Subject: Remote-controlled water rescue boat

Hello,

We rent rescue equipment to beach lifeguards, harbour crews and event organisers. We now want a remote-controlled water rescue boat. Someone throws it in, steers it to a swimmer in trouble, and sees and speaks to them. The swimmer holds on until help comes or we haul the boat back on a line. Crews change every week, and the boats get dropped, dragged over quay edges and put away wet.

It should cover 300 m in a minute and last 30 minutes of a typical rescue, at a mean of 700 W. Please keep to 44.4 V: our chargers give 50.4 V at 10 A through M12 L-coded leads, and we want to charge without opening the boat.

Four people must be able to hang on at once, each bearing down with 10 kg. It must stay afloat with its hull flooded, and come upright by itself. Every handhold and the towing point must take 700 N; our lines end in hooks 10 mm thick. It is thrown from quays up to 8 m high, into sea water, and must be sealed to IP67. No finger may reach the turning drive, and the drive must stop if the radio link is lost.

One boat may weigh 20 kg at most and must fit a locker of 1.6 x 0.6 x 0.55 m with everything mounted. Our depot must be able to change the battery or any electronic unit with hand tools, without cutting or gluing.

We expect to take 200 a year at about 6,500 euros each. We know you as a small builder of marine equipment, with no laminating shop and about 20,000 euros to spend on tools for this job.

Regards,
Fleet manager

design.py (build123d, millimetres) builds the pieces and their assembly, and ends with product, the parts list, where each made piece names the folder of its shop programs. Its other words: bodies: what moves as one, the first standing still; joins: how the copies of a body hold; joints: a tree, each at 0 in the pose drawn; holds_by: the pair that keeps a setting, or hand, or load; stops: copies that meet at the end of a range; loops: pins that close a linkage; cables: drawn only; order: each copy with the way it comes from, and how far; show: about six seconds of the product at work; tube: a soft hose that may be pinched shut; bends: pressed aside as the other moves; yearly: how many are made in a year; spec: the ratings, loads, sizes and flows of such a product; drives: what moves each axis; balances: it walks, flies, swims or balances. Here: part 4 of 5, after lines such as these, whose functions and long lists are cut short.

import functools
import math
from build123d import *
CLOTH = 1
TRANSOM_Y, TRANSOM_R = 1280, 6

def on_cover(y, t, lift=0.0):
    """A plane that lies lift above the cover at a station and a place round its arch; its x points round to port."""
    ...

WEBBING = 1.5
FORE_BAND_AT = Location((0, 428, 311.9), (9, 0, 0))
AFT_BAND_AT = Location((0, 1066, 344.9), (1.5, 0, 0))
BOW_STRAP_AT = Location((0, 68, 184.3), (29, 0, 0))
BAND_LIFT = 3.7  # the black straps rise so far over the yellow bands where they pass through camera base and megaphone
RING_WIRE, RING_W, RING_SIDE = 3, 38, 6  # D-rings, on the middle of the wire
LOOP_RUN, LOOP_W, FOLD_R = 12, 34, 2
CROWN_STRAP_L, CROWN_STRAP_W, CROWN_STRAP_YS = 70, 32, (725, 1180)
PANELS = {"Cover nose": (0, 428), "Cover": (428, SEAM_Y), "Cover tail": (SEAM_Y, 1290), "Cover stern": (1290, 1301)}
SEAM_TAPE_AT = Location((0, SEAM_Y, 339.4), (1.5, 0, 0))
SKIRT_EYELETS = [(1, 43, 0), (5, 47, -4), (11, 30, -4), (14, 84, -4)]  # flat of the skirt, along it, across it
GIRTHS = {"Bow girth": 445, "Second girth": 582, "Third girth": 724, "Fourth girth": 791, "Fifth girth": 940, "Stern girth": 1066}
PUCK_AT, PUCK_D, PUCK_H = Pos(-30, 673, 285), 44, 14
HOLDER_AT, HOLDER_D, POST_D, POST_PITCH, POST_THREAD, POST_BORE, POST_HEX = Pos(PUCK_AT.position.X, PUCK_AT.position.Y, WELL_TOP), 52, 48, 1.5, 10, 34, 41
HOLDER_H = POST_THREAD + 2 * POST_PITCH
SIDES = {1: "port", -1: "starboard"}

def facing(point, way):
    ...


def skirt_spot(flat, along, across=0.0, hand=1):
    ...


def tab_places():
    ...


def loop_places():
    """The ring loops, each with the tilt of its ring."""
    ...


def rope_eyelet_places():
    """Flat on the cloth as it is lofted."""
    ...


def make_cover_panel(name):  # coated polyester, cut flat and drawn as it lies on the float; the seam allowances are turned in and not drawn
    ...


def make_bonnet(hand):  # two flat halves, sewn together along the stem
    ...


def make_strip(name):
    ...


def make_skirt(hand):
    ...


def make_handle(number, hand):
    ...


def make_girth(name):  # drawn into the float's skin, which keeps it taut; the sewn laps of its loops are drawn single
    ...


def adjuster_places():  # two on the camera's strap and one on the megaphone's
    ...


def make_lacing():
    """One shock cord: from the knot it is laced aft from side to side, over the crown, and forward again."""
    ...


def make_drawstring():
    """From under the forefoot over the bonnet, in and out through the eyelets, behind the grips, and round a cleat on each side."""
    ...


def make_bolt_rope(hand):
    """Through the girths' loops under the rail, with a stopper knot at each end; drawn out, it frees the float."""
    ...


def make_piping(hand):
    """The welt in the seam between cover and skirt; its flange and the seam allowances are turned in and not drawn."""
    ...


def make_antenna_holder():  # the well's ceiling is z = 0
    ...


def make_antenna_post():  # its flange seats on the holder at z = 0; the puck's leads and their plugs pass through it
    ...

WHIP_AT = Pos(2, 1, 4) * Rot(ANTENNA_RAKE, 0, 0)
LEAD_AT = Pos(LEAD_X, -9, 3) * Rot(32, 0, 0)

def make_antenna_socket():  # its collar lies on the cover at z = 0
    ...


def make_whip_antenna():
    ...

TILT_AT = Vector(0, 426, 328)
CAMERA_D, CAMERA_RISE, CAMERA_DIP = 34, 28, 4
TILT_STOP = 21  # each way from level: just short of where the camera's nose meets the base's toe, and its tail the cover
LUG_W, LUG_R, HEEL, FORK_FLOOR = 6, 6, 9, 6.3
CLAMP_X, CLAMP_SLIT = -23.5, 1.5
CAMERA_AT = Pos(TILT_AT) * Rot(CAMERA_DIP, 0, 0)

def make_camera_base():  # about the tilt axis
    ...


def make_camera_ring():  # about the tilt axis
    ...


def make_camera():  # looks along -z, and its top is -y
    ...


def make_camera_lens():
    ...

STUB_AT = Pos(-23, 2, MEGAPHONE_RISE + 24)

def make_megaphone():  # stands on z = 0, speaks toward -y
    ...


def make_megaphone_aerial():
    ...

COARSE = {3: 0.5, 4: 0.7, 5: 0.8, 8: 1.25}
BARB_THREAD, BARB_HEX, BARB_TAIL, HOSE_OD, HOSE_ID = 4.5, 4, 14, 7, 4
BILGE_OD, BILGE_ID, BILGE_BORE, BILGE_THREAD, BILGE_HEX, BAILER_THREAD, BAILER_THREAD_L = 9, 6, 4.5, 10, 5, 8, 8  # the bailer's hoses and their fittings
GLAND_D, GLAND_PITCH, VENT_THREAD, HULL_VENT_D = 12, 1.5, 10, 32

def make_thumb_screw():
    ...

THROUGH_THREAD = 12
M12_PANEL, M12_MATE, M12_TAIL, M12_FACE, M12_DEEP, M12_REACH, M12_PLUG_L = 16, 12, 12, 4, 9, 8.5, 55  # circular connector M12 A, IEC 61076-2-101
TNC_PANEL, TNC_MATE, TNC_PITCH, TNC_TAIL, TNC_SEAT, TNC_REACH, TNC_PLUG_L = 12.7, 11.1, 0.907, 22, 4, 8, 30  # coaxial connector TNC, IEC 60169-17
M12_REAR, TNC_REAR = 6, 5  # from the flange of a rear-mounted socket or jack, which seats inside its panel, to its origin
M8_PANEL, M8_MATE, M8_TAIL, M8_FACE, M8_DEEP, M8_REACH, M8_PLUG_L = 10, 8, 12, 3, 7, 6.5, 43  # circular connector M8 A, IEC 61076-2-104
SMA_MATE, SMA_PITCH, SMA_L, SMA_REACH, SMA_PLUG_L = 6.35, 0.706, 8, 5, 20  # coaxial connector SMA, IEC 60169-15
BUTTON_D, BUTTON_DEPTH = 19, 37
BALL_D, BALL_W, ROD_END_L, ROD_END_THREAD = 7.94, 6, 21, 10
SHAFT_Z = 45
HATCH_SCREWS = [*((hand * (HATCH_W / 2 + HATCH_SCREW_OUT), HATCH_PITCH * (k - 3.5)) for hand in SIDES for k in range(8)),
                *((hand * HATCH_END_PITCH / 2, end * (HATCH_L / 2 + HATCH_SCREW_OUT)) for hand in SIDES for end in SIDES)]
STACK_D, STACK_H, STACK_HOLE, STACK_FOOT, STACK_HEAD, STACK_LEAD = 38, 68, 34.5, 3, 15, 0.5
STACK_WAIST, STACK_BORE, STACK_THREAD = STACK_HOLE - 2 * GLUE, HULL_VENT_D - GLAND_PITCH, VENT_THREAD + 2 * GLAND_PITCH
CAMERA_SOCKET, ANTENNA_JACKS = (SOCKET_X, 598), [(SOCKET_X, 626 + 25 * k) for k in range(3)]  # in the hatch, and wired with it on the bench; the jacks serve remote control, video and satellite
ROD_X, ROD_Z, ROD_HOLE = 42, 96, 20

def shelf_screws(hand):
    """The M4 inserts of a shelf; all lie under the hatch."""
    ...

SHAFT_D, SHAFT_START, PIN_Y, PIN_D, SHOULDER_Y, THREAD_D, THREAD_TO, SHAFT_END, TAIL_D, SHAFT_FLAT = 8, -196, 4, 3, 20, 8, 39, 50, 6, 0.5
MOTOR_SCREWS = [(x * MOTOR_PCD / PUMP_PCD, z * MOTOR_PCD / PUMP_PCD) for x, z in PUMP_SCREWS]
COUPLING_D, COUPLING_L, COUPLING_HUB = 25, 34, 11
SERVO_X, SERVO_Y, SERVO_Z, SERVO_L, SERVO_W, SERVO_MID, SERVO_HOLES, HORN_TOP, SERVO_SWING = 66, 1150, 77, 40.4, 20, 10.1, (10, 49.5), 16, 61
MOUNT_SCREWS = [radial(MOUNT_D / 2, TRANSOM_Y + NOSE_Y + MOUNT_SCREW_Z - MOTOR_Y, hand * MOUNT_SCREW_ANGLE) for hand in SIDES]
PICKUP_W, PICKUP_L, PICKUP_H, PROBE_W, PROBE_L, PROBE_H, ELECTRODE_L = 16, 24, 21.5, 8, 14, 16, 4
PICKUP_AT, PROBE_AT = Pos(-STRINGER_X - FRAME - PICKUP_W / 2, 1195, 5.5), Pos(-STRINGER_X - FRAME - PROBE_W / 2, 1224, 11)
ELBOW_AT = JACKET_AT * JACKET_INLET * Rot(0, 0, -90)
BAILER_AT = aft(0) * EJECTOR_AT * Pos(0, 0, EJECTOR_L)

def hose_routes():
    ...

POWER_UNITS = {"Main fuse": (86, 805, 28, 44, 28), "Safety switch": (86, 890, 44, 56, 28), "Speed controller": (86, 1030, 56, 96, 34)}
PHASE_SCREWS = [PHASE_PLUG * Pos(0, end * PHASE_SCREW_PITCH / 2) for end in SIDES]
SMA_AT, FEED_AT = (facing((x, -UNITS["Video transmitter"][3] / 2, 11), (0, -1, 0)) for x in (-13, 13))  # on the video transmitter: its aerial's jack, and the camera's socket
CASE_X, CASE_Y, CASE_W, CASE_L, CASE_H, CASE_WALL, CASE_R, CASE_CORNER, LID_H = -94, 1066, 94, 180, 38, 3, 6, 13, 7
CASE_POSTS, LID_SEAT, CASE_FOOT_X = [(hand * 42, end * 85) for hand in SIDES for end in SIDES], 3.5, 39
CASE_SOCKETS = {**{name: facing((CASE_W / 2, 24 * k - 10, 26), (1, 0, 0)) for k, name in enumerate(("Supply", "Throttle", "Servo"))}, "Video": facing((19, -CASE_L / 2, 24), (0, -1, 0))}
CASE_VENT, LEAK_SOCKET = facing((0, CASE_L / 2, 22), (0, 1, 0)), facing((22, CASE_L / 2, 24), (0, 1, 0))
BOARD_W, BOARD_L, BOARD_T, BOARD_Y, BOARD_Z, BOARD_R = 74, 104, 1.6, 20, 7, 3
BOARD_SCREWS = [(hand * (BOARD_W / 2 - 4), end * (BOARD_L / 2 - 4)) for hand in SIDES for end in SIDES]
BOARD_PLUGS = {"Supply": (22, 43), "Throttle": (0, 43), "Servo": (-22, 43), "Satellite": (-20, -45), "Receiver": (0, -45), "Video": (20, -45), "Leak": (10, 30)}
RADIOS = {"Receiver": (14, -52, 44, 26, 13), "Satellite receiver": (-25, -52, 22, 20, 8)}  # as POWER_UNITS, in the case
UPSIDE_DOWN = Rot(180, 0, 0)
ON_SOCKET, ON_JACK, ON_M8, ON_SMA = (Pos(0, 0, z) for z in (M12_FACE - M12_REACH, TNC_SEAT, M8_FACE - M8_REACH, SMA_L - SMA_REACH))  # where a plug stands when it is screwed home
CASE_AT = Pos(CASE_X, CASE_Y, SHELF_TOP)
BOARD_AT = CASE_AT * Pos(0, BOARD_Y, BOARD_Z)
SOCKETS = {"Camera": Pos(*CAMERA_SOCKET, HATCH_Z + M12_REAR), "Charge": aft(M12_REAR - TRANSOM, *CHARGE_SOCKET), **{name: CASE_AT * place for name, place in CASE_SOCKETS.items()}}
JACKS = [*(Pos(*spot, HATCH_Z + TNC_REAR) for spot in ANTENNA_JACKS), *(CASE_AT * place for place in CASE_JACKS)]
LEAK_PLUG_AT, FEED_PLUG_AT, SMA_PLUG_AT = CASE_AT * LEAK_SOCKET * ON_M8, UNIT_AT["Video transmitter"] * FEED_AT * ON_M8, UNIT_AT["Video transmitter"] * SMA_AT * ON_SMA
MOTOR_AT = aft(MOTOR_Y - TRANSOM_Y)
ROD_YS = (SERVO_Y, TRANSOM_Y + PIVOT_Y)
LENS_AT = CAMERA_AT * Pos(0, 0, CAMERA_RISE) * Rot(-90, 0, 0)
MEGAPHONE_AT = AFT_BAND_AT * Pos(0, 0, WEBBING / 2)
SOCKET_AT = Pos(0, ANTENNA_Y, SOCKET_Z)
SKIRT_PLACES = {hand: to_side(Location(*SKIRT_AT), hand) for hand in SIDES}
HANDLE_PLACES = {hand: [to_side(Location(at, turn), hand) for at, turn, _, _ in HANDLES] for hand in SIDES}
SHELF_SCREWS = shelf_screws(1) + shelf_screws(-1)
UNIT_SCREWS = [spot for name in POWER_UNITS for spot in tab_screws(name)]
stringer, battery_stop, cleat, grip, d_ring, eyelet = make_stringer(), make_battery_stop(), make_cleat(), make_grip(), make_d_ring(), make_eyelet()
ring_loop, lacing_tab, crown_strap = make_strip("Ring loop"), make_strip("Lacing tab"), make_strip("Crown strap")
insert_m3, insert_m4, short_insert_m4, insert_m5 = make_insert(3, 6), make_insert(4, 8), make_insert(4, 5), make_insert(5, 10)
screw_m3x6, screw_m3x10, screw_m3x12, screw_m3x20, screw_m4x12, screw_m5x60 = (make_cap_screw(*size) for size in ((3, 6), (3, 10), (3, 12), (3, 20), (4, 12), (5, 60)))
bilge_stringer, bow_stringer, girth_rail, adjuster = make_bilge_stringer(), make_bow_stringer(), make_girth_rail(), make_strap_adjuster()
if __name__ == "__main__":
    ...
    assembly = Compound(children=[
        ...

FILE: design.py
        HOLDER_AT * make_antenna_holder(),  # Antenna holder-1
        HOLDER_AT * make_antenna_post(),  # Antenna post-1
        Location() * make_girth("Bow girth"),  # Bow girth-1
        Location() * make_girth("Second girth"),  # Second girth-1
        Location() * make_girth("Third girth"),  # Third girth-1
        Location() * make_girth("Fourth girth"),  # Fourth girth-1
        Location() * make_girth("Fifth girth"),  # Fifth girth-1
        Location() * make_girth("Stern girth"),  # Stern girth-1
        Location() * make_bolt_rope(1),  # Bolt rope port-1
        Location() * make_bolt_rope(-1),  # Bolt rope starboard-1
        Location() * make_cover_panel("Cover nose"),  # Cover nose-1
        Location() * make_cover_panel("Cover"),  # Cover-1
        Location() * make_cover_panel("Cover tail"),  # Cover tail-1
        Location() * make_cover_panel("Cover stern"),  # Cover stern-1
        SEAM_TAPE_AT * make_strip("Seam tape"),  # Seam tape-1
        Location() * make_piping(1),  # Piping port-1
        Location() * make_piping(-1),  # Piping starboard-1
        Location() * make_bonnet(1),  # Bonnet port-1
        Location() * make_bonnet(-1),  # Bonnet starboard-1
        SKIRT_PLACES[1] * make_skirt(1),  # Skirt port-1
        SKIRT_PLACES[-1] * make_skirt(-1),  # Skirt starboard-1
        *[SKIRT_PLACES[hand] * skirt_spot(*spot, hand) * Pos(0, 0, CLOTH / 2) * eyelet for hand in SIDES for spot in SKIRT_EYELETS],  # Skirt eyelet
        *[place * eyelet for place in rope_eyelet_places()],  # Rope eyelet
        HANDLE_PLACES[1][0] * make_handle(0, 1),  # Bow handle port-1
        HANDLE_PLACES[1][1] * make_handle(1, 1),  # Second handle port-1
        HANDLE_PLACES[1][2] * make_handle(2, 1),  # Third handle port-1
        HANDLE_PLACES[1][3] * make_handle(3, 1),  # Stern handle port-1
        HANDLE_PLACES[-1][0] * make_handle(0, -1),  # Bow handle starboard-1
        HANDLE_PLACES[-1][1] * make_handle(1, -1),  # Second handle starboard-1
        HANDLE_PLACES[-1][2] * make_handle(2, -1),  # Third handle starboard-1
        HANDLE_PLACES[-1][3] * make_handle(3, -1),  # Stern handle starboard-1
        *[place * Rot(0, 90, 0) * grip for hand in SIDES for place in HANDLE_PLACES[hand]],  # Grip
        FORE_BAND_AT * make_strip("Fore band"),  # Fore band-1
        AFT_BAND_AT * make_strip("Aft band"),  # Aft band-1
        FORE_BAND_AT * Pos(0, 0, BAND_LIFT) * make_strip("Camera strap"),  # Camera strap-1
        AFT_BAND_AT * Pos(0, 0, BAND_LIFT) * make_strip("Megaphone strap"),  # Megaphone strap-1
        *[place * adjuster for place in adjuster_places()],  # Strap adjuster
        BOW_STRAP_AT * make_strip("Bow strap"),  # Bow strap-1
        *[on_cover(y, 0, 0.45 * WEBBING).location * Rot(0, 0, 90) * crown_strap for y in CROWN_STRAP_YS],  # Crown strap
        *[place * ring_loop for place, _ in loop_places()],  # Ring loop
        *[place * Pos(LOOP_RUN, 0, (RING_WIRE + WEBBING) / 2) * Rot(0, tilt, 0) * d_ring for place, tilt in loop_places()],  # D-ring
        *[place * lacing_tab for place in tab_places()],  # Lacing tab
        Location() * make_lacing(),  # Bow lacing-1
        Location() * make_drawstring(),  # Drawstring-1
        SOCKET_AT * make_antenna_socket(),  # Antenna socket-1
        SOCKET_AT * WHIP_AT * make_whip_antenna(),  # Whip antenna-1
        Pos(TILT_AT) * make_camera_base(),  # Camera base-1
        facing(TILT_AT + (LUG_W / 2 + 6, 0, 0), (1, 0, 0)) * short_insert_m4,  # Tilt insert-1
        facing(TILT_AT - (LUG_W / 2, 0, 0), (-1, 0, 0)) * make_thumb_screw(),  # Thumb screw-1
        CAMERA_AT * make_camera_ring(),  # Camera ring-1
        CAMERA_AT * Pos(CLAMP_X, 0, CAMERA_RISE - 7.5) * UPSIDE_DOWN * insert_m3,  # Clamp insert-1
        CAMERA_AT * Pos(CLAMP_X, 0, CAMERA_RISE + 5) * screw_m3x12,  # Clamp screw-1
        LENS_AT * make_camera(),  # Camera-1
        LENS_AT * make_camera_lens(),  # Camera lens-1
        MEGAPHONE_AT * make_megaphone(),  # Megaphone-1
        MEGAPHONE_AT * STUB_AT * make_megaphone_aerial(),  # Megaphone aerial-1
    ])


def copies(name, last, first=1):
    return [f"{name}-{k}" for k in range(first, last + 1)]


def made(material, finish, *names, **words):
    return {name: {"folder": name.lower().replace(" ", "_").replace("-", "_"), "material": material, "finish": finish, **words} for name in names}


def standard(size, *names, finish="stainless steel", **words):
    return {name: {"bought": size, "finish": finish, "material": "brass" if finish == "brass" else "stainless steel 316", **words} for name in names}


def unit(name, sold_as, material, finish, grams, *threads, **words):
    return {name: {"bought": sold_as, "material": material, "finish": finish, "grams": grams, **({"threads": list(threads)} if threads else {}), **words}}


def thread(male, d, start, end, pitch=None):
    return {"male": male, "d": d, "pitch": pitch or COARSE[d], "from": list(start), "to": list(end)}


def along_z(male, d, start, end, pitch=None):
    return thread(male, d, (0, 0, start), (0, 0, end), pitch)


def joined(how, firsts, *seconds):
    """Each of firsts to its partner; a single partner takes them all, several take them in equal shares."""
    firsts = [firsts] if isinstance(firsts, str) else firsts
    return [[name, seconds[k * len(seconds) // len(firsts)], how] for k, name in enumerate(firsts)]


def put(names, way=None, travel=30, **words):
    step = {"put": [names] if isinstance(names, str) else list(names), **words}
    return step | {"from": [round(v, 4) for v in way], "travel": travel} if way else step


def group(name, steps, way=None, travel=30, **words):
    return [{"group": name, "steps": steps}, put("@" + name, way, travel, **words)]


def cable(d, finish, *points, last="frame"):
    """A cable through points; it leaves and arrives along its first and last stretch, and stretches along an axis stay straight."""
    points = [Vector(p) for p in points]
    chords = [(b - a).normalized() for a, b in zip(points, points[1:])]
    straight = lambda chord: max(map(abs, chord)) > 0.9995
    ways = [u if straight(u) else v if straight(v) else (u + v).normalized() for u, v in zip(chords[:1] + chords, chords + chords[-1:])]
    bodies = ["frame"] * (len(points) - 2) + [last] * 2
    return {"d": d, "finish": finish, "through": [[body, [round(v, 2) for v in p], [round(v, 3) for v in way]] for body, p, way in zip(bodies, points, ways)]}


def plug_at(name):
    return (BOARD_AT * Pos(*BOARD_PLUGS[name], BOARD_T + 8)).position


def along(place, *zs):
    return [(place * Pos(0, 0, z)).position for z in zs]


def plug_tail(name):
    """A lead's way out of its plug."""
    return along(SOCKETS[name] * ON_SOCKET, M12_PLUG_L, M12_PLUG_L + 8)


def socket_tail(name):
    return along(SOCKETS[name], -M12_TAIL - 4, -M12_TAIL - 10)


def coax_tail(k):
    return along(JACKS[k] * ON_JACK, TNC_PLUG_L, TNC_PLUG_L + 10)


def jack_tail(k):
    return along(JACKS[k], -TNC_TAIL, -TNC_TAIL - 6)


def lead(name, start, *colours):
    """Single cores side by side, from the points of start to a plug on the board."""
    way = [*map(Vector, start), (plug_at(name) + start[-1]) / 2 + (0, 0, 5), plug_at(name)]
    side = (way[-1] - way[0]).cross(Vector(0, 0, 1)).normalized()
    return [cable(1.4, f"{colour} rubber", *(p + side * 1.6 * (k - (len(colours) - 1) / 2) for p in way)) for k, colour in enumerate(colours)]


def webbing_length(name, length):
    return unit(name, f"polyester webbing 38 x 1.5, 9 kN, hot-cut to {length}", "fabric", YELLOW, round(0.042 * length))


def connector(name, socket_material="pa66", finish="black plastic", grams=12):
    mount, ends = ("front mount", (0, -M12_TAIL)) if name in CASE_SOCKETS else ("rear mount, with potted lead", (-M12_REAR, M12_FACE))
    return unit(f"{name} socket", f"circular connector M12 {CODINGS[name]}, panel, {mount}, IP68", socket_material, finish, grams, along_z(True, M12_PANEL, *ends, 1.5), along_z(False, M12_MATE, M12_FACE, M12_FACE - M12_DEEP, 1))


def axis_of(place):
    return tuple(Plane(place).z_dir)


ABOVE, BELOW, AHEAD, ASTERN, PORT, STARBOARD = (0, 0, 1), (0, 0, -1), (0, -1, 0), (0, 1, 0), (1, 0, 0), (-1, 0, 0)
ORANGE, YELLOW, BLACK, HULL_RED = "#f5401e fabric", "#f5cd14 fabric", "#16161a fabric", "#e8481c plastic"
HANDLE_LENGTHS = {"Bow": 605, "Second": 365, "Third": 385, "Stern": 605}
HANDLE_NAMES = [f"{name} handle {side}" for side in SIDES.values() for name in HANDLE_LENGTHS]
GIRTH_LENGTHS = (760, 805, 825, 830, 845, 860)  # with the laps of their loops
BOLT_ROPES, PIPINGS = ([f"{name} {side}" for side in SIDES.values()] for name in ("Bolt rope", "Piping"))
HOSES = {name: size for name, (size, _) in hose_routes().items()}
HOSE_ENDS = ["Hose barb-1", "Through-hull fitting-1", "Through-hull fitting-1", "Jacket elbow-1", "Jacket barb-1", "Speed controller-1", "Speed controller-1", "Through-hull fitting-2",
             "Bilge pickup-1", "Bilge fitting-1", "Bilge fitting-1", "Bailer barb-1"]
HOSE_CLIPS = copies("Hose clip", 8) + copies("Bilge clip", 4)
BONNETS = [f"Bonnet {side}" for side in SIDES.values()]
MOTOR = "sensorless brushless inrunner motor 56 x 100, 44.4 V, 2 kW, 340 rpm/V, 1.4 N m, with a thermistor in its winding"
SERVO = "waterproof hobby servo standard 70 g, digital, brushless, potentiometer feedback, 7.4 V, 4.4 N m, with 24 mm horn"
COUPLING = "jaw coupling 25 x 34, bores 8 and 8, 10 N m"
ROD_END = "female rod end M3, right-hand, bore 3, stainless"
CAMERA = "waterproof tube camera 1080p, 12 V 2 W"
MEGAPHONE = "waterproof radio megaphone 100 dB with its own cell"
PLUG = "sealed anti-spark plug, 2 gold-plated poles, 110 A"
VENT = "membrane vent M12 x 1.5, IP68"
# each socket on the control case has its own coding, so that no plug fits one that would harm it
CODINGS = {"Camera": "A, 4 pins, 250 V, 4 A", "Charge": "L, 4 pins, 63 V, 16 A", "Supply": "T, 4 pins, 63 V, 12 A", "Throttle": "B, 4 pins, 60 V, 4 A", "Servo": "L, 4 pins, 63 V, 16 A", "Video": "A, 4 pins, 250 V, 4 A"}
ENCLOSURE = "flanged enclosure 180 x 94 x 45, polycarbonate, IP67, sold with its holes cut"
POWER_SWITCH = "panel push button 19 mm, latching, with guard collar, 5 A, IP68"
PORT_INSERTS = len(shelf_screws(1))

product = {
    "name": "Remote-controlled water rescue boat",
    "yearly": 200,
    "pieces": {
        **made("ASA", HULL_RED, "Hull", "Transom doubler", "Deck", "Coaming", "Hatch", "Fore bulkhead", "Aft bulkhead", "Stringer", "Bilge stringer", "Bow stringer", "Keelson", "Keel doubler",
               "Battery tray", "Battery stop", "Port shelf", "Starboard shelf"),
        **made("foam", "#1c1c1c foam", "Hatch gasket"),
        **made("rubber EPDM", "black rubber", "Motor cushion"),
        **made("foam", "#e8e8e4 foam", "Float"),
        **made("fabric", ORANGE, *PANELS, "Seam tape", *BONNETS, "Skirt port", "Skirt starboard"),
        **made("fabric", YELLOW, "Fore band", "Aft band", "Bow strap", "Crown strap", "Ring loop", "Lacing tab"),
        **made("fabric", BLACK, "Camera strap", "Megaphone strap"),
        **made("rubber EPDM", "black rubber", "Grip"),
        **made("PA12", "black plastic", "Intake duct", "Pump stator", "Steering nozzle", "Cleat", "Camera base", "Camera ring", "Motor bridge"),
        **made("PA12", "#f5401e plastic", "Antenna socket"),
        **made("ABS", "black plastic", "Pump housing", "Stator collar", "Rod sleeve"),
        **made("stainless steel 316", "stainless steel", "Intake grate", "Bearing carrier", "Pump shaft", "Wear ring", "Impeller", "Pushrod", "Pivot sleeve"),
        **made("aluminium 6061-T6", "#3a3d42 anodised aluminium", "Motor mount", "Cooling jacket", "Girth rail"),
        **made("aluminium 5052-H32", "#3a3d42 anodised aluminium", "Servo bracket", "Heat sink"),
        **made("FR4", "green", "Control board"),
        **made("ABS", "black plastic", "Vent stack", threads=[along_z(False, HULL_VENT_D, STACK_H, STACK_H - STACK_THREAD, GLAND_PITCH)]),
        **made("ABS", "black plastic", "Antenna holder", threads=[along_z(False, POST_D, 0, HOLDER_H, POST_PITCH)]),
        **made("ABS", "black plastic", "Antenna post", threads=[along_z(True, POST_D, 0, POST_THREAD, POST_PITCH)]),
        **standard("INSERT M3x6", "Carrier insert", finish="brass"),
        **standard("INSERT M4x5", "Shelf insert", finish="brass"),
        **standard("INSERT M3x6", "Sole insert", "Pivot insert", "Nozzle insert", "Clamp insert"),  # stainless, where the sea reaches them
        **standard("INSERT M4x5", "Tilt insert", "Coaming insert"),
        **standard("INSERT M3x4", "Probe insert"),
        **standard("INSERT M4x8", "Cleat insert"),
        **standard("INSERT M5x6", "Tap insert"),
        **standard("INSERT M5x10", "Pump insert"),
        **standard("INSERT M8x8", "Bailer insert"),
        **standard("ISO4762 M3x6", "Board screw"),
        **standard("ISO4762 M3x10", "Lid screw", "Servo screw", "Horn screw", "Phase plug screw"),
        **standard("ISO4762 M3x12", "Link screw", "Clamp screw", "Pivot screw", "Probe screw"),
        **standard("ISO4762 M3x20", "Carrier screw"),
        **standard("ISO4762 M4x12", "Cleat screw", "Motor screw"),
        **standard("ISO4762 M5x60", "Pump screw"),
        **standard("ISO7380 M4x6", "Bracket screw"),
        **standard("ISO7380 M4x8", "Hatch screw", "Unit screw", "Case screw"),
        **standard("ISO7380 M4x10", "Transmitter screw"),
        **standard("ISO7380 M4x16", "Bridge screw"),
        **standard("ISO10642 M3x8", "Intake screw", "Grate screw", "Mount screw"),
        **standard("ISO4026 M3x6", "Jacket set screw"),
        **standard("ISO4026 M4x8", "Coupling set screw"),
        **standard("ISO7089 M3", "Servo washer"),
        **standard("ISO7089 M4", "Cleat washer"),
        **standard("ISO7089 M5", "Pump washer"),
        **standard("ISO7089 M8", "Tow eye washer", "Impeller washer"),
        **standard("ISO4032 M3", "Rod nut"),
        **standard("ISO4035 M8", "Tow eye nut"),
        **standard("ISO10511 M3", "Servo nut"),
        **standard("ISO7040 M8", "Impeller nut"),
        **standard("ISO4035 M8x1", "Through-hull nut"),
        **standard("ISO4035 M12x1.5", "Case vent nut", "Drain nut"),
        **standard("ISO2338 3x14", "Drive pin"),
        **standard("ISO2338 4x10", "Case pin"),
        **standard("sealed ball bearing 608-2RS, 8 x 22 x 7", "Bearing outer ring", "Bearing inner ring", material="stainless steel 420"),
        **standard("ORING 58x2", "Pump O-ring", finish="black rubber", material="rubber NBR"),
        **standard("ORING 56x2", "Jacket O-ring", finish="black rubber", material="rubber NBR"),
        **unit("Bore circlip", "bore circlip DIN 472 22 x 1, groove 23 x 1.1", "stainless spring steel 301", "stainless steel", 1, flexible=True),
        **unit("Shaft circlip", "shaft circlip DIN 471 8 x 0.8, groove 7.6 x 0.9", "stainless spring steel 301", "stainless steel", 0.25, flexible=True),
        **unit("Shaft seal", "rotary shaft seal 10 x 18 x 6, type A, FKM, stainless spring", "rubber FKM", "black rubber", 2),
        **unit("Tail journal", "silicon carbide journal bush 6 x 10 x 8", "ceramic", "dark grey ceramic", 1.3),
        **unit("Pivot bush", "flanged plain bush 5 x 7 x 5, flange 11, plastic", "filled pa6 with solid lubricant", "dark grey plastic", 0.2),
        **unit("Thumb screw", "knurled thumb screw M4 x 12, with collar, head 16 x 9.5", "stainless steel 316", "black steel", 9, along_z(True, 4, 0, -12)),
        **unit("Tow eye", "eye bolt DIN 580 M8, 140 kg, stainless A4", "stainless steel 316", "stainless steel", 47, along_z(True, 8, 0, -13)),
        **unit("Drain plug", "drain plug M12 x 1.5 with captive seal", "stainless steel 316", "stainless steel", 20, along_z(True, GLAND_D, 0, -12, GLAND_PITCH)),
        **unit("Case vent", VENT, "PA6", "black plastic", 3, along_z(True, GLAND_D, 0, -VENT_THREAD, GLAND_PITCH)),
        **unit("Hull vent", "high-flow membrane vent M32 x 1.5 with O-ring, 16 l/min at 12 mbar, IP68", "PC", "black plastic", 18, along_z(True, HULL_VENT_D, 0, -VENT_THREAD, GLAND_PITCH)),
        **connector("Camera", "brass, nickel plated", "nickel", 21),
        **connector("Charge", "stainless steel 316", "stainless steel", 22),
        **{piece: entry for name in CASE_SOCKETS for piece, entry in connector(name).items()},
        **{piece: entry for name in ("Camera", *CASE_SOCKETS)
           for piece, entry in unit(f"{name} plug", f"circular cable plug M12 {CODINGS[name]}, straight, IP68", "pa66", "black plastic", 23, along_z(True, M12_MATE, 0, M12_REACH, 1)).items()},
        **unit("Charge cap", "sealing cap M12 x 1 with O-ring, IP68", "pa66", "black plastic", 5, along_z(True, M12_MATE, 0, M12_REACH, 1)),
        **unit("Socket nut", "panel nut M16 x 1.5", "brass, nickel plated", "nickel", 2.8, along_z(False, M12_PANEL, 0, 3, 1.5)),
        **unit("Control case", ENCLOSURE, "PC", "light grey plastic", 150, *(thread(False, 3, (x, y, CASE_H), (x, y, CASE_H - 8)) for x, y in CASE_POSTS),
               *(thread(False, 3, (x, BOARD_Y + y, BOARD_Z), (x, BOARD_Y + y, 1.5)) for x, y in BOARD_SCREWS)),
        **unit("Case lid", "clear lid for an enclosure 180 x 94, polycarbonate, IP67", "PC", "clear", 70),
        **unit("Case gasket", "sponge gasket for an enclosure 180 x 94", "foam", "#1c1c1c foam", 1),
        **unit("Antenna jack", "coaxial bulkhead jack TNC, IP68", "brass, nickel plated", "nickel", 15, along_z(True, TNC_PANEL, 0, -10, TNC_PITCH), along_z(True, TNC_MATE, TNC_SEAT, TNC_SEAT + TNC_REACH, TNC_PITCH)),
        **unit("Hatch jack", "coaxial bulkhead jack TNC, rear mount, crimp, IP68", "brass, nickel plated", "nickel", 15, along_z(True, TNC_PANEL, -TNC_REAR, 2.5, TNC_PITCH),
               along_z(True, TNC_MATE, TNC_SEAT, TNC_SEAT + TNC_REACH, TNC_PITCH)),
        **unit("Transmitter plug", "coaxial cable plug SMA, sealed", "brass, nickel plated", "nickel", 4, along_z(False, SMA_MATE, 0, SMA_REACH, SMA_PITCH)),
        **{piece: entry for name in ("Feed", "Leak")
           for piece, entry in unit(f"{name} plug", "circular cable plug M8 A, 4 pins, 30 V, 3 A, straight, IP68", "pa66", "black plastic", 6, along_z(True, M8_MATE, 0, M8_REACH, 1)).items()},
        **unit("Leak socket", "circular connector M8 A, 4 pins, 30 V, 3 A, panel, front mount, IP68", "brass, nickel plated", "nickel", 6, along_z(True, M8_PANEL, 0, -M8_TAIL, 0.75),
               along_z(False, M8_MATE, M8_FACE, M8_FACE - M8_DEEP, 1)),
        **unit("Leak socket nut", "panel nut M10 x 0.75", "brass, nickel plated", "nickel", 1, along_z(False, M8_PANEL, 0, 2.5, 0.75)),
        **unit("Leak probe", "water probe with two stainless electrodes, potted, with a hole for an M3 screw and lead", "ABS", "black plastic", 4),
        **unit("Antenna jack nut", "panel nut 1/2-28", "brass, nickel plated", "nickel", 2.4, along_z(False, TNC_PANEL, 0, 3, TNC_PITCH)),
        **unit("Antenna plug", "coaxial cable plug TNC, IP68", "brass, nickel plated", "nickel", 13, along_z(False, TNC_MATE, 0, TNC_REACH, TNC_PITCH)),
        **unit("Power button", POWER_SWITCH, "stainless steel 316", "stainless steel", 33, along_z(True, BUTTON_D, 0, -16, 1)),
        **unit("Power button nut", "panel nut M19 x 1", "stainless steel 316", "stainless steel", 4, along_z(False, BUTTON_D, 0, 3, 1)),
        **unit("Through-hull fitting", "through-hull hose connector M8 x 1, hose 4 mm", "stainless steel 316", "stainless steel", 11, along_z(True, 8, 0, -THROUGH_THREAD, 1)),
        **unit("Hose barb", "hose barb fitting M5, hose 4 mm, straight, stainless", "stainless steel 316", "stainless steel", 3.2, along_z(True, 5, 0, -BARB_THREAD)),
        **unit("Jacket barb", "hose barb fitting M5, hose 4 mm, straight, anodised aluminium", "aluminium", "#3a3d42 anodised aluminium", 1.1, along_z(True, 5, 0, -BARB_THREAD)),  # of the jacket's own metal
        **unit("Jacket elbow", "hose barb elbow M5 taper, hose 4 mm, anodised aluminium", "aluminium", "#3a3d42 anodised aluminium", 2, along_z(True, 5, 0, -BARB_THREAD)),
        **unit("Bailer barb", "hose barb fitting M8, hose 6 mm, straight, stainless", "stainless steel 316", "stainless steel", 9, along_z(True, BAILER_THREAD, 0, -BAILER_THREAD_L)),
        **unit("Bilge fitting", "through-hull hose connector M10 x 1, hose 6 mm, nylon", "PA6", "black plastic", 2.5, along_z(True, BILGE_THREAD, 0, -THROUGH_THREAD, 1)),
        **unit("Bilge fitting nut", "panel nut M10 x 1, nylon", "PA6", "black plastic", 0.4, along_z(False, BILGE_THREAD, 0, 4, 1)),
        **unit("Bilge pickup", "bailer pick-up with strainer and non-return valve, hose 6 mm", "ABS", "black plastic", 5),
        **{name: {"bought": f"silicone hose {bore} x {outside}", "material": "silicone", "finish": "#3f8fd0 rubber", "tube": outside} for name, (outside, bore, _) in HOSES.items()},
        **unit("Bilge clip", "spring hose clip 9 mm", "stainless spring steel 301", "stainless steel", 0.8, flexible=True),
        **unit("Hose clip", "spring hose clip 7 mm", "stainless spring steel 301", "stainless steel", 0.6, flexible=True),

        **unit("Motor stator", MOTOR, "aluminium, steel and copper", "black anodised aluminium", 720, *(thread(False, 4, (x, y, 0), (x, y, -8)) for x, y in MOTOR_SCREWS)),
        **unit("Motor rotor", MOTOR, "steel and magnets", "steel", 330),
        **unit("Coupling motor hub", COUPLING, "aluminium", "aluminium", 16, thread(False, 4, (0, COUPLING_D / 2, COUPLING_HUB / 2), (0, SHAFT_D / 2, COUPLING_HUB / 2))),
        **unit("Coupling pump hub", COUPLING, "aluminium", "aluminium", 16, thread(False, 4, (0, COUPLING_D / 2, COUPLING_HUB / 2), (0, SHAFT_D / 2, COUPLING_HUB / 2))),
        **unit("Coupling spider", COUPLING, "TPU", "red plastic", 3),
        **unit("Servo case", SERVO, "pa6, glass-filled", "black plastic", 69),
        **unit("Servo output", SERVO, "aluminium", "aluminium", 5, thread(False, 3, (ROD_X - SERVO_X, 0, HORN_TOP), (ROD_X - SERVO_X, 0, HORN_TOP - 3.5))),
        **unit("Rod end", ROD_END, "stainless steel 316", "stainless steel", 4.5, along_z(False, 3, -ROD_END_L, ROD_END_THREAD - ROD_END_L)),
        **unit("Rod end ball", ROD_END, "stainless steel 316", "stainless steel", 1.5),
        **unit("Bellows", "pushrod bellows 3.2 x 19 x 69, 8 folds, 50 of stroke", "rubber EPDM", "black rubber", 8),
        **{piece: entry for name in ("Foot tie", "Cuff tie") for piece, entry in unit(name, "cable tie 2.5 mm, weatherproof", "PA6", "black plastic", 0.2, flexible=True).items()},
        **unit("Battery", "lithium-polymer battery 44.4 V 10 Ah in a sealed, vented case with protection and balancing board, thermistor and a charge port that is dead until a charger feeds it", "PC", "#26282c plastic", 3300),
        **unit("Battery plug", PLUG, "PA6", "#e0b020 plastic", 14),
        **unit("Battery contact", PLUG, "brass", "brass", 8),
        **unit("Battery strap", "webbing strap 25 mm with cam buckle", "fabric", BLACK, 30),
        **unit("Charge plug", "sealed keyed plug, 2 poles, 20 A", "PA6", "#e0b020 plastic", 10),
        **unit("Phase plug", "sealed keyed plug, screw-locked, 3 poles 110 A of 6 mm and 2 signal pins", "PA6", "#e0b020 plastic", 55),
        **unit("Main fuse", "fuse 100 A 58 V in a sealed holder", "PA6", "black plastic", 60),
        **unit("Safety switch", "potted solid-state safety switch 60 V 200 A with a fused 5 A auxiliary output", "aluminium", "aluminium", 130),
        **unit("Speed controller", "water-cooled brushless speed controller 60 V 200 A, potted, with a speed limit and an input for the motor's thermistor", "aluminium", "#2458a8 anodised aluminium", 380,
               *(thread(False, 3, *along(place, 0, -8)) for place in PHASE_SCREWS)),
        **unit("Receiver", "radio receiver 2.4 GHz with telemetry, 5 V 0.5 W", "ABS", "black plastic", 16),
        **unit("Video transmitter", "potted video transmitter 5.8 GHz, 12 V 3 W, with a cooling base, an SMA jack and an M8 socket for the camera", "aluminium", "aluminium", 65,
               thread(True, SMA_MATE, *along(SMA_AT, 0, SMA_L), SMA_PITCH), thread(False, M8_MATE, *along(FEED_AT, M8_FACE, M8_FACE - M8_DEEP), 1)),
        **unit("Antenna puck", "combination antenna 5.8 GHz and satellite, 44 x 14, IP68, two leads", "ASA", "black plastic", 30),
        **unit("Satellite receiver", "satellite receiver for an active antenna, 5 V 0.2 W", "ABS", "black plastic", 6),
        **unit("Whip antenna", "whip antenna 2.4 GHz, 90 mm", "TPU", "black plastic", 6),
        **unit("Camera", CAMERA, "aluminium", "black plastic", 130),
        **unit("Camera lens", CAMERA, "glass", "#101820 glass", 2),
        **unit("Megaphone", MEGAPHONE, "ABS", "#1a1a1c plastic", 260),
        **unit("Megaphone aerial", MEGAPHONE, "TPU", "black plastic", 6),
        **unit("D-ring", "welded D-ring 35 x 3, stainless", "stainless steel 316", "stainless steel", 6),
        **unit("Strap adjuster", "three-bar slide for 20 mm webbing, acetal", "acetal (POM)", "black plastic", 1.5),
        **unit("Skirt eyelet", "eyelet 8 mm with washer, stainless", "stainless steel 316", "stainless steel", 1),
        **unit("Rope eyelet", "eyelet 8 mm with washer, stainless", "stainless steel 316", "stainless steel", 1),
        **unit("Float core", "two-part polyurethane pouring resin for buoyancy, which cures rigid and closed-cell at 32 kg/m3", "polyurethane resin", "#e8dcb0 plastic", 1718),
        **{piece: entry for name, length in (*zip(HANDLE_NAMES, 2 * [*HANDLE_LENGTHS.values()]), *zip(GIRTHS, GIRTH_LENGTHS)) for piece, entry in webbing_length(name, length).items()},
        **{piece: entry for name in PIPINGS for piece, entry in unit(name, "piping 4 mm of coated polyester", "fabric", ORANGE, 10).items()},
        **{piece: entry for name in BOLT_ROPES for piece, entry in unit(name, "braided polyester rope 7 mm", "fabric", "#eeeaf0 fabric", 28).items()},
        **unit("Bow lacing", "shock cord 3.5 mm", "fabric", BLACK, 30),
        **unit("Drawstring", "braided polyester rope 7 mm", "fabric", "#eeeaf0 fabric", 95),
    },
    "bodies": {
        "frame": ["Hull-1"],
        "rotor": ["Motor rotor-1", "Coupling motor hub-1", "Coupling spider-1", "Coupling pump hub-1", *copies("Coupling set screw", 2), "Pump shaft-1", *copies("Bearing inner ring", 2), "Shaft circlip-1",
                  "Drive pin-1", "Impeller-1", "Impeller washer-1", "Impeller nut-1"],
        "horn": ["Servo output-1", "Rod end ball-1", "Horn screw-1"],
        "pushrod": ["Pushrod-1", *copies("Rod end", 2), *copies("Rod nut", 2), "Cuff tie-1"],
        "nozzle": ["Steering nozzle-1", *copies("Pivot bush", 2), "Nozzle insert-1", "Rod end ball-2", "Link screw-1"],
        "camera": ["Camera ring-1", "Camera-1", "Camera lens-1", "Clamp insert-1", "Clamp screw-1"],
    },
    # Tow eye, cleats, through-hull fittings and barbs are bedded in sealant, which is not drawn
    # The screws of pivots, links, motor, mount, bridge and coupling go in with thread lock, which is not listed
    "joins": [
        *joined("glue", ["Transom doubler-1", "Fore bulkhead-1", "Aft bulkhead-1", *copies("Stringer", 2), "Deck-1", "Intake duct-1"], "Hull-1"),  # the duct lies in a bed of elastic sealant, whose thickness is not drawn
        *joined("glue", ["Keelson-1", "Keel doubler-1", *copies("Bilge stringer", 2), *copies("Bow stringer", 2), "Rod sleeve-1"], "Hull-1"),
        *joined("glue", copies("Girth rail", 2), "Hull-1"),  # in elastic sealant too, since the ropes press them on and the hull grows more in the sun
        *joined("glue", ["Port shelf-1", "Starboard shelf-1"], *copies("Bilge stringer", 2)),
        *joined("glue", copies("Bilge stringer", 2), "Aft bulkhead-1"),
        *joined("glue", copies("Bilge stringer", 2) + copies("Bow stringer", 2), "Fore bulkhead-1"),
        *joined("glue", "Keelson-1", "Battery tray-1"),
        *joined("glue", "Bilge pickup-1", "Stringer-2"),
        *joined("glue", ["Battery tray-1", *copies("Battery stop", 2), "Port shelf-1"], "Stringer-1"),
        *joined("glue", ["Battery tray-1", *copies("Battery stop", 2), "Starboard shelf-1"], "Stringer-2"),
        *joined("glue", ["Port shelf-1", "Starboard shelf-1", "Deck-1"], "Aft bulkhead-1"),
        *joined("glue", ["Fore bulkhead-1", "Coaming-1"], "Deck-1"),
        *joined("glue", "Vent stack-1", "Hatch-1"),
        *joined("glue", ["Intake duct-1", "Drain nut-1"], "Transom doubler-1"),
        *joined("glue", [f"{name}-1" for name in RADIOS], "Control case-1"),
        *joined("glue", ["Case gasket-1", "Motor cushion-1"], "Case lid-1", "Motor bridge-1"),
        *joined("glue", ["Bearing carrier-1", "Pump housing-1"], "Intake duct-1"),
        *joined("glue", "Pump housing-1", "Hull-1"),
        *joined("glue", ["Tail journal-1", "Stator collar-1"], "Pump stator-1"),
        *joined("glue", copies("Case pin", 2), "Starboard shelf-1"),
        *joined("glue", ["Float core-1", "Antenna holder-1", "Whip antenna-1"], "Float-1", "Float core-1", "Antenna socket-1"),
        *joined("glue", ["Camera lens-1", "Megaphone aerial-1"], "Camera-1", "Megaphone-1"),  # fixed as their makers sell them
        *joined("press", "Antenna socket-1", "Float-1"),
        *joined("press", copies("Shelf insert", PORT_INSERTS), "Port shelf-1"),
        *joined("press", copies("Shelf insert", len(SHELF_SCREWS), PORT_INSERTS + 1), "Starboard shelf-1"),
        *joined("press", copies("Coaming insert", len(HATCH_SCREWS)), "Coaming-1"),
        *joined("press", copies("Cleat insert", 4), *copies("Cleat", 2)),
        *joined("press", copies("Sole insert", 12) + copies("Carrier insert", 4) + copies("Pump insert", 4), "Intake duct-1"),
        *joined("press", [*copies("Pivot insert", 2), "Tap insert-1", "Bailer insert-1"], "Pump stator-1"),
        *joined("press", ["Nozzle insert-1", *copies("Pivot bush", 2)], "Steering nozzle-1"),
        *joined("press", ["Tilt insert-1", "Clamp insert-1"], "Camera base-1", "Camera ring-1"),
        *joined("press", copies("Shaft seal", 2) + copies("Bearing outer ring", 2), "Bearing carrier-1"),
        *joined("press", ["Drive pin-1", *copies("Bearing inner ring", 2)], "Pump shaft-1"),
        *joined("press", ["Wear ring-1", "Probe insert-1"], "Pump housing-1", "Stringer-2"),
        *joined("press", ["Battery plug-1", "Charge plug-1", "Phase plug-1"], "Battery-1", "Battery-1", "Speed controller-1"),  # plugged by hand, and gripped by their seals and contacts
        *joined("snap", "Bore circlip-1", "Bearing carrier-1"),
        *joined("snap", "Shaft circlip-1", "Pump shaft-1"),
        *joined("press", "Bellows-1", "Rod sleeve-1"),  # stretched over the bead
        *joined("clamp", "Foot tie-1", "Bellows-1"),
        *joined("clamp", "Camera-1", "Camera ring-1"),  # the antenna puck is shut in between the float's core and its post, and not listed
        *joined("clamp", HOSE_CLIPS, *(f"{name}-1" for name in HOSES)),
        *joined("press", HOSE_ENDS, *(f"{name}-1" for name in HOSES)),  # stretched over the barbs
        *joined("tie", copies("Battery strap", 2), "Battery-1"),
        *joined("tie", copies("Battery strap", 2), "Battery tray-1"),
        *joined("sew", [f"{name}-1" for name in ("Cover nose", "Cover tail", "Seam tape", *PIPINGS, "Skirt port", "Skirt starboard", "Fore band", "Crown strap")], "Cover-1"),
        *joined("sew", [*(f"{name}-1" for name in (*BONNETS, "Fore band", "Bow strap")), *copies("Lacing tab", 8)], "Cover nose-1"),
        *joined("sew", [*(f"{name}-1" for name in ("Cover stern", "Seam tape", *PIPINGS, "Skirt port", "Skirt starboard", "Aft band")), "Crown strap-2"], "Cover tail-1"),
        *joined("sew", "Bonnet port-1", "Bonnet starboard-1"),
        # each leg of a handle is box-stitched through the cover to its girth
        *([f"{name}-1", "Cover tail-1" if name.startswith(("Stern", "Fifth")) else "Cover-1", "sew"] for name in (*HANDLE_NAMES, *GIRTHS)),
        *joined("sew", copies("Ring loop", 6), "Bow handle port-1", "Stern handle port-1", "Bow handle starboard-1", "Stern handle starboard-1", "Bow strap-1", "Crown strap-1"),
        *joined("tie", ["Megaphone strap-1"] * 2 + ["Camera strap-1"] * 2, "D-ring-2", "D-ring-4", "D-ring-1", "D-ring-3"),  # drawn tight round them, and locked in the adjusters
        *joined("sew", "Megaphone strap-1", "Aft band-1"),  # its port end is box-stitched down
        *joined("crimp", copies("Skirt eyelet", 8), "Skirt port-1", "Skirt starboard-1"),
        *joined("crimp", copies("Rope eyelet", 4), "Cover-1"),
        *joined("press", copies("Grip", 8), *(f"{name}-1" for name in HANDLE_NAMES)),  # drawn over the folded webbing before its legs are sewn on
        # The bolt ropes lie knotted in the girths' loops under the rails, and so lock handles, cover and float to the hull; the float's recess keys it on the coaming.
        # Drawstring and lacing are knotted too, the D-rings hang in their loops, and the adjusters are woven into their straps; all these are shut in and not listed
    ],
    "joints": [
        {"name": "impeller", "type": "hinge", "on": "frame", "moves": "rotor", "at": [0, TRANSOM_Y, SHAFT_Z], "axis": AHEAD},
        {"name": "steering servo", "type": "hinge", "on": "frame", "moves": "horn", "at": [SERVO_X, SERVO_Y, ROD_Z], "axis": ABOVE, "range": [-SERVO_SWING, SERVO_SWING]},
        {"name": "pushrod", "type": "hinge", "on": "horn", "moves": "pushrod", "at": [ROD_X, SERVO_Y, ROD_Z], "axis": ABOVE},  # a ball joint that works in one plane
        {"name": "nozzle", "type": "hinge", "on": "frame", "moves": "nozzle", "at": [0, ROD_YS[1], SHAFT_Z], "axis": ABOVE},
        {"name": "camera tilt", "type": "hinge", "on": "frame", "moves": "camera", "at": list(TILT_AT), "axis": PORT, "range": [-TILT_STOP - CAMERA_DIP, TILT_STOP - CAMERA_DIP], "holds_by": ["Camera base-1", "Camera ring-1"]},
    ],
    "stops": [{"joint": "camera tilt", "at": hand * TILT_STOP - CAMERA_DIP, "between": ["Camera ring-1", "Camera base-1"]} for hand in SIDES],
    "loops": [{"between": ["pushrod", "nozzle"], "at": [ROD_X, ROD_YS[1], ROD_Z], "axis": ABOVE}],  # a ball joint too
    "bends": [["Bellows-1", name] for name in ("Pushrod-1", "Cuff tie-1", "Rod nut-2", "Rod end-2")],  # its cuff rides to and fro with the rod
    "drives": [{"joint": "impeller", "by": ["Motor stator-1", "Motor rotor-1"], "rated": 1.4, "peak": 3, "speed": 14000 * 6, "brake": False},
               {"joint": "steering servo", "by": ["Servo case-1", "Servo output-1"], "rated": 1.45, "peak": 4.4, "speed": 350, "brake": False}],
    "balances": True,
    # Rail 44.4 V, 50 A rated and 107 A for seconds: battery, plug, main fuse, safety switch and speed controller on 10 mm2, with ring terminals under the units' caps, which are not drawn
    # Three phase leads go on from a plug to the motor, which has no brake and no encoder. Its thermistor's lead shares that plug: the controller throttles back at 90 C, should the cooling water fail.
    # The power button on the transom commands the safety switch by a two-core lead, and so cuts the drive and all else without software.
    # Charging, 50.4 V, 10 A: from the capped socket on the transom to the battery's charge port. The boat stands by on its charger, fully rigged.
    # Rail 44.4 V, 1.2 A: from the safety switch's auxiliary output to the control board, J1.
    # Rail 7.4 V, 5 A: from the board to the servo alone, which stalls at 4.3 A, with its pulses (J3). The speed controller takes its pulses from J2.
    # Rail 12 V, 0.5 A, from a short-proof converter behind a fuse of its own: from the board to the video transmitter (J6), and through it and a socket in the hatch to the camera.
    # Rail 5 V, 0.5 A, from a converter of its own: to receiver (J4) and satellite receiver (J5), each on a four-core lead, and to the microcontroller's 3.3 V.
    # The leak probe's two-core lead goes to J7: when it is wetted, the rescuer is warned by telemetry.
    # Coaxial leads pass three jacks in the hatch: from the receiver to the whip, and from video transmitter and satellite receiver to the puck under the float's crown. The megaphone has its own cell and radio.
    # The four leads in the float have a loop of slack, so that it can be raised and their plugs undone; the hatch's four come off with it, unplugged at transmitter and case.
    "cables": [
        cable(6, "red rubber", (64, 698, 80), (78, 698, 80), (102, 722, 84), (95, 757, 85), (95, 783, 85)),
        cable(6, "black rubber", (64, 712, 80), (65, 712, 80), (85, 734, 83), (76, 762, 85), (68, 786, 85), (68, 862, 85)),
        cable(6, "red rubber", (95, 827, 85), (95, 862, 85)),
        cable(6, "red rubber", (95, 918, 85), (95, 982, 85)),
        cable(6, "black rubber", (78, 918, 85), (78, 982, 85)),
        *(cable(d, f"{colour} rubber", (63, y, 107), (x + 17, y, 107), (x + 5, y - 5, 107), (x, y - 17, 107), (x, 932, 107), (x - 4, 910, 99), (x - 14.5, 901, 79.5), (x - 25, 910, 60), (x - 29, 932, 52), (x - 29, 945, 52))
          for d, colour, x, y in ((5, "yellow", 45, 1010), (5, "blue", 38, 1024), (5, "black", 31, 1038), (2.5, "white", 25, 1049))),
        cable(4, "black rubber", (72, 1243, 106), (72, 1228, 106), (100, 1185, 100), (124, 1110, 84), (124, 920, 84), (109, 905, 84), (108, 905, 84)),
        cable(6, "black rubber", (-22, 895, 81), (-22, 903, 81), (-30, 940, 98), (-34, 985, 110), (-34, 1160, 110), *socket_tail("Charge")[::-1]),
        cable(5, "black rubber", (64, 874, 86), (63.9, 874, 86), (52.5, 878.7, 86), (47.5, 890.5, 86), (47.5, 895, 86), (49, 945, 91), (49, 1030, 91), (41.5, 1048.5, 91), (23, 1056, 91), *plug_tail("Supply")[::-1]),
        cable(4.5, "black rubber", (58, 1068, 91), (52, 1068, 91), *plug_tail("Throttle")[::-1]),
        cable(4.5, "black rubber", (SERVO_X, 1139.9, 54), (SERVO_X, 1112, 54), (65, 1099, 59), (62, 1093, 71), (54, 1094, 83), (38, 1100, 90), *plug_tail("Servo")[::-1]),
        cable(4, "black rubber", *plug_tail("Video"), (-66, 885, 78), (-66, 880, 78)),
        cable(3, "black rubber", *along(LEAK_PLUG_AT, M8_PLUG_L, M8_PLUG_L + 4), (-73, 1214, 82), (-73, 1224, 63), *along(PROBE_AT, PROBE_H + 6, PROBE_H)),
        *lead("Supply", socket_tail("Supply"), "red", "black"),
        *lead("Throttle", socket_tail("Throttle"), "white", "black"),
        *lead("Servo", socket_tail("Servo"), "white", "red", "black"),
        *lead("Video", socket_tail("Video"), "red", "black"),
        *lead("Leak", along(CASE_AT * LEAK_SOCKET, -M8_TAIL - 3, -M8_TAIL - 8), "white", "black"),
        *lead("Receiver", [(-92, 1022, 81)], "red", "black", "white", "yellow"),
        *lead("Satellite", [(-116, 1021, 76)], "red", "black", "white", "yellow"),
        cable(1.4, "black rubber", *jack_tail(3), (-88, 1012, 81)),
        cable(1.4, "black rubber", *jack_tail(4), (-122, 1014, 76)),
        cable(3, "black rubber", *coax_tail(3), (-97, 880, 89), (-97, 745, 89), (-95, 680, 82), (-80, 636, 88), *jack_tail(0)[::-1]),
        cable(3, "black rubber", *along(SMA_PLUG_AT, SMA_PLUG_L, SMA_PLUG_L + 8), (-85, 765, 82), (-83, 700, 80), (-76, 661, 90), *jack_tail(1)[::-1]),
        cable(3, "black rubber", *coax_tail(4), (-110, 880, 89), (-110, 750, 89), (-100, 714, 90), (-80, 684, 95), *jack_tail(2)[::-1]),
        cable(4, "black rubber", *along(FEED_PLUG_AT, M8_PLUG_L, M8_PLUG_L + 4), (-66, 762, 82), (-62, 660, 78), (-66, 612, 88), *socket_tail("Camera")[::-1]),
        cable(3, "black rubber", *coax_tail(0), (-58, 626, 199), (-44, 626, 185), (-44, 626, 174), (-20, 628, 152), (6, 638, 178), (8, 646, 235), (3, 648, 283), *along(SOCKET_AT * WHIP_AT, -30, -12)),
        *(cable(3, "black rubber", *coax_tail(k), (-58, y, 199), (-44, y, 185), (-44, y, 170), (-28, y, 154), (-12, y, 170), (-12, y, 180), (-30, end, 228), *along(PUCK_AT * Pos(0, end - PUCK_AT.position.Y), -15, 0))
          for k, y, end in ((1, ANTENNA_JACKS[1][1], 670), (2, ANTENNA_JACKS[2][1], 682))),
        cable(4, "black rubber", *plug_tail("Camera"), (-67.5, 598, 211), (-57, 598, 215.5), (-46.5, 598, 211), (-42, 598, 200.5), (-42, 598, 174), (-22, 598, 154), (-2, 602, 176), (-5, 626, 215), (-7, 644, 250), (-7, 649.5, 279),
              *along(SOCKET_AT * LEAD_AT, -44, -32, -16, 2), (-5, 610, 344), (-2, 585, 351), (0, 544, 360), *along(LENS_AT, 85, 67), last="camera"),
        cable(3.5, "black rubber", (0, 447, 317), (0, 458, 323), (0, 480, 327), (2, 503, 326), (4, 520, 325)),  # the camera's tether
    ],
    "order": [
        put("Hull-1"),
        put(copies("Girth rail", 2), BELOW, 20),
        put(["Transom doubler-1", "Keelson-1", "Keel doubler-1", *copies("Bow stringer", 2)], ABOVE, 140), put(copies("Bilge stringer", 2), ABOVE, 140),
        put(["Fore bulkhead-1", "Aft bulkhead-1"], ABOVE, 140),
        *group("keel frame", [put("Battery tray-1"), put("Stringer-1", PORT, 20), put("Stringer-2", STARBOARD, 20), put("Probe insert-1", STARBOARD), put(copies("Battery stop", 2), ABOVE, 60)], ABOVE, 140),
        *group("port shelf", [put("Port shelf-1"), put(copies("Shelf insert", PORT_INSERTS), ABOVE)], ABOVE, 80),
        *group("starboard shelf", [put("Starboard shelf-1"), put(copies("Shelf insert", len(SHELF_SCREWS), PORT_INSERTS + 1) + copies("Case pin", 2), ABOVE)], ABOVE, 80),
        *group("intake", [put("Intake duct-1"), put(copies("Sole insert", 12), BELOW), put(copies("Carrier insert", 4), AHEAD), put(copies("Pump insert", 4), ASTERN)], path=[[0, -40, 0], [0, 0, 140]]),
        put(copies("Intake screw", 8), BELOW), put("Intake grate-1", BELOW), put(copies("Grate screw", 4), BELOW),
        put("Bearing carrier-1", AHEAD),
        *group("housing", [put("Pump housing-1"), put("Wear ring-1", ASTERN, 40)], ASTERN, 70),
        put(copies("Carrier screw", 4), AHEAD),  # tightened when the epoxy has set and the mandrel is out
        *group("rotor", [put("Pump shaft-1"), put("Drive pin-1", ABOVE), put("Impeller-1", ASTERN, 60), put("Impeller washer-1", ASTERN), put("Impeller nut-1", ASTERN)], ASTERN, 240),  # pinned and balanced on the bench
        put("Shaft seal-2", AHEAD, 60), put("Shaft seal-1", AHEAD, 50),  # over a sleeve that guards their lips; the room between them is packed with grease
        put(["Bearing inner ring-2", "Bearing outer ring-2"], AHEAD, 50), put(["Bearing inner ring-1", "Bearing outer ring-1"], AHEAD, 50), put("Shaft circlip-1", AHEAD), put("Bore circlip-1", AHEAD),
        *group("stator", [put("Pump stator-1"), put(["Tail journal-1", "Stator collar-1"], AHEAD), put("Pivot insert-1", ABOVE), put("Pivot insert-2", BELOW), put("Tap insert-1", PORT), put("Hose barb-1", PORT),
                          put("Bailer insert-1", axis_of(BAILER_AT)), put("Bailer barb-1", axis_of(BAILER_AT)), put("Pump O-ring-1", AHEAD)], ASTERN, 40),
        put(copies("Pump washer", 4), ASTERN, 80), put(copies("Pump screw", 4), ASTERN, 130),
        *group("motor", [
            put(["Motor stator-1", "Motor rotor-1"]),
            *group("jacket", [put("Cooling jacket-1"), put("Jacket O-ring-1", AHEAD), put("Jacket O-ring-2", ASTERN), put("Jacket barb-1", ABOVE), put("Jacket elbow-1", axis_of(ELBOW_AT))], AHEAD, 110),
            put("Jacket set screw-1", ABOVE), put("Motor mount-1", ASTERN, 40), put(copies("Motor screw", 4), ASTERN, 80),
            *group("bridge", [put("Motor bridge-1"), put("Motor cushion-1", AHEAD)], AHEAD),
            put(["Coupling motor hub-1", "Coupling spider-1", "Coupling pump hub-1"], ASTERN, 70), put("Coupling set screw-1", ABOVE)], path=[[0, -36, 0], [0, 0, 130]]),
        *(put(f"Mount screw-{k}", axis_of(MOTOR_AT * place)) for k, place in enumerate(MOUNT_SCREWS, 1)), put(["Coupling set screw-2", *copies("Bridge screw", 2)], ABOVE),
        put([*copies("Through-hull fitting", 2), "Bilge fitting-1"], ASTERN, 50), put([*copies("Through-hull nut", 2), "Bilge fitting nut-1"], path=[[0, -30, 0], [0, 0, 100]]),
        put(["Tow eye-1", "Power button-1", "Rod sleeve-1"], ASTERN, 50), put("Charge socket-1", AHEAD), put("Socket nut-2", ASTERN), put("Charge cap-1", ASTERN),
        put("Tow eye washer-1", AHEAD, 15), put("Tow eye nut-1", path=[[0, -12, 0], [0, 0, 60]]), put("Drain nut-1", path=[[0, -36, 0], [0, 0, 140]]), put("Power button nut-1", AHEAD, 35), put("Drain plug-1", ASTERN),
        put("Bilge pickup-1", ABOVE, 140),
        *(step for k in (1, 2) for step in group(f"cleat {k}", [put(f"Cleat-{k}"), put(copies("Cleat insert", 2 * k, 2 * k - 1), AHEAD)], ASTERN)),
        put(copies("Cleat washer", 4), AHEAD), put(copies("Cleat screw", 4), AHEAD),
        *group("servo", [put("Servo bracket-1"), put(["Servo case-1", "Servo output-1"], ABOVE, 40), put(copies("Servo washer", 4), ABOVE), put(copies("Servo screw", 4), ABOVE), put(copies("Servo nut", 4), BELOW)], ABOVE, 90),
        put(copies("Bracket screw", 2), ABOVE),
        *group("pushrod", [put("Pushrod-1"), put("Rod nut-1", AHEAD), put(["Rod end-1", "Rod end ball-1"], AHEAD)], path=[[0, 0, 1.5], [0, -100, 0], [0, 0, 60]]),
        put("Bellows-1", ASTERN, 100), put(["Foot tie-1", "Cuff tie-1"], in_place="tied"), put("Rod nut-2", ASTERN), put(["Rod end-2", "Rod end ball-2"], ASTERN),
        *group("nozzle", [put("Steering nozzle-1"), put("Pivot bush-1", path=[[0, 0, -6], [0, -30, 0]]), put("Pivot bush-2", path=[[0, 0, 6], [0, -30, 0]]), put("Nozzle insert-1", ABOVE)], ASTERN, 40),
        put("Pivot sleeve-1", ABOVE), put("Pivot screw-1", ABOVE), put("Pivot sleeve-2", BELOW), put("Pivot screw-2", BELOW),
        put(["Horn screw-1", "Link screw-1"], ABOVE),
        *group("deck", [put("Deck-1"), put("Coaming-1", ABOVE), put([*copies("Coaming insert", len(HATCH_SCREWS)), "Hatch gasket-1"], ABOVE)], ABOVE, 40),
        # all that may fail goes in, and so comes out, through the hatch
        put("Leak probe-1", path=[[0, 0, 65], [0, -35, 0], [0, 0, 80]]), put("Probe screw-1", path=[[-20, 0, 0], [0, 0, 65], [0, -35, 0], [0, 0, 80]]),
        *(put(f"{name}-1", path=[[0, 0, 8], [-11, 0, 0], [0, 0, 80]]) for name in POWER_UNITS), put(copies("Unit screw", len(UNIT_SCREWS)), ABOVE, 70),
        put("Phase plug-1", ABOVE, 80), put(copies("Phase plug screw", 2), ABOVE, 70),
        put("Heat sink-1", ABOVE, 80), put("Video transmitter-1", ABOVE, 80), put(copies("Transmitter screw", 2), ABOVE, 70),  # with heat paste between them
        *group("control", [
            put("Control case-1"), put([f"{name} socket-1" for name in ("Supply", "Throttle", "Servo")], PORT), put(["Video socket-1", *copies("Antenna jack", 2)], AHEAD), put(["Case vent-1", "Leak socket-1"], ASTERN),
            put(copies("Socket nut", 5, 3), STARBOARD, 18), put(["Socket nut-6", *copies("Antenna jack nut", 5, 4)], ASTERN, 22), put(["Case vent nut-1", "Leak socket nut-1"], AHEAD, 14),
            put("Control board-1", path=[[0, 0, 1], [-6.5, 0, 0], [0, 0, 40]]), put([f"{name}-1" for name in RADIOS], ABOVE, 40), put(copies("Board screw", 4), ABOVE, 40),
            *group("lid", [put("Case lid-1"), put("Case gasket-1", BELOW)], ABOVE), put(copies("Lid screw", 4), ABOVE)], path=[[0, 0, 15.5], [37, 0, 0], [0, 0, 80]]),
        put(copies("Case screw", 2), ABOVE, 70), put([f"{name} plug-1" for name in ("Supply", "Throttle", "Servo")], PORT, 12),
        put(["Video plug-1", *copies("Antenna plug", 5, 4)], path=[[0, -12, 0], [0, 0, 20], [30, 0, 0], [0, 0, 60]]),
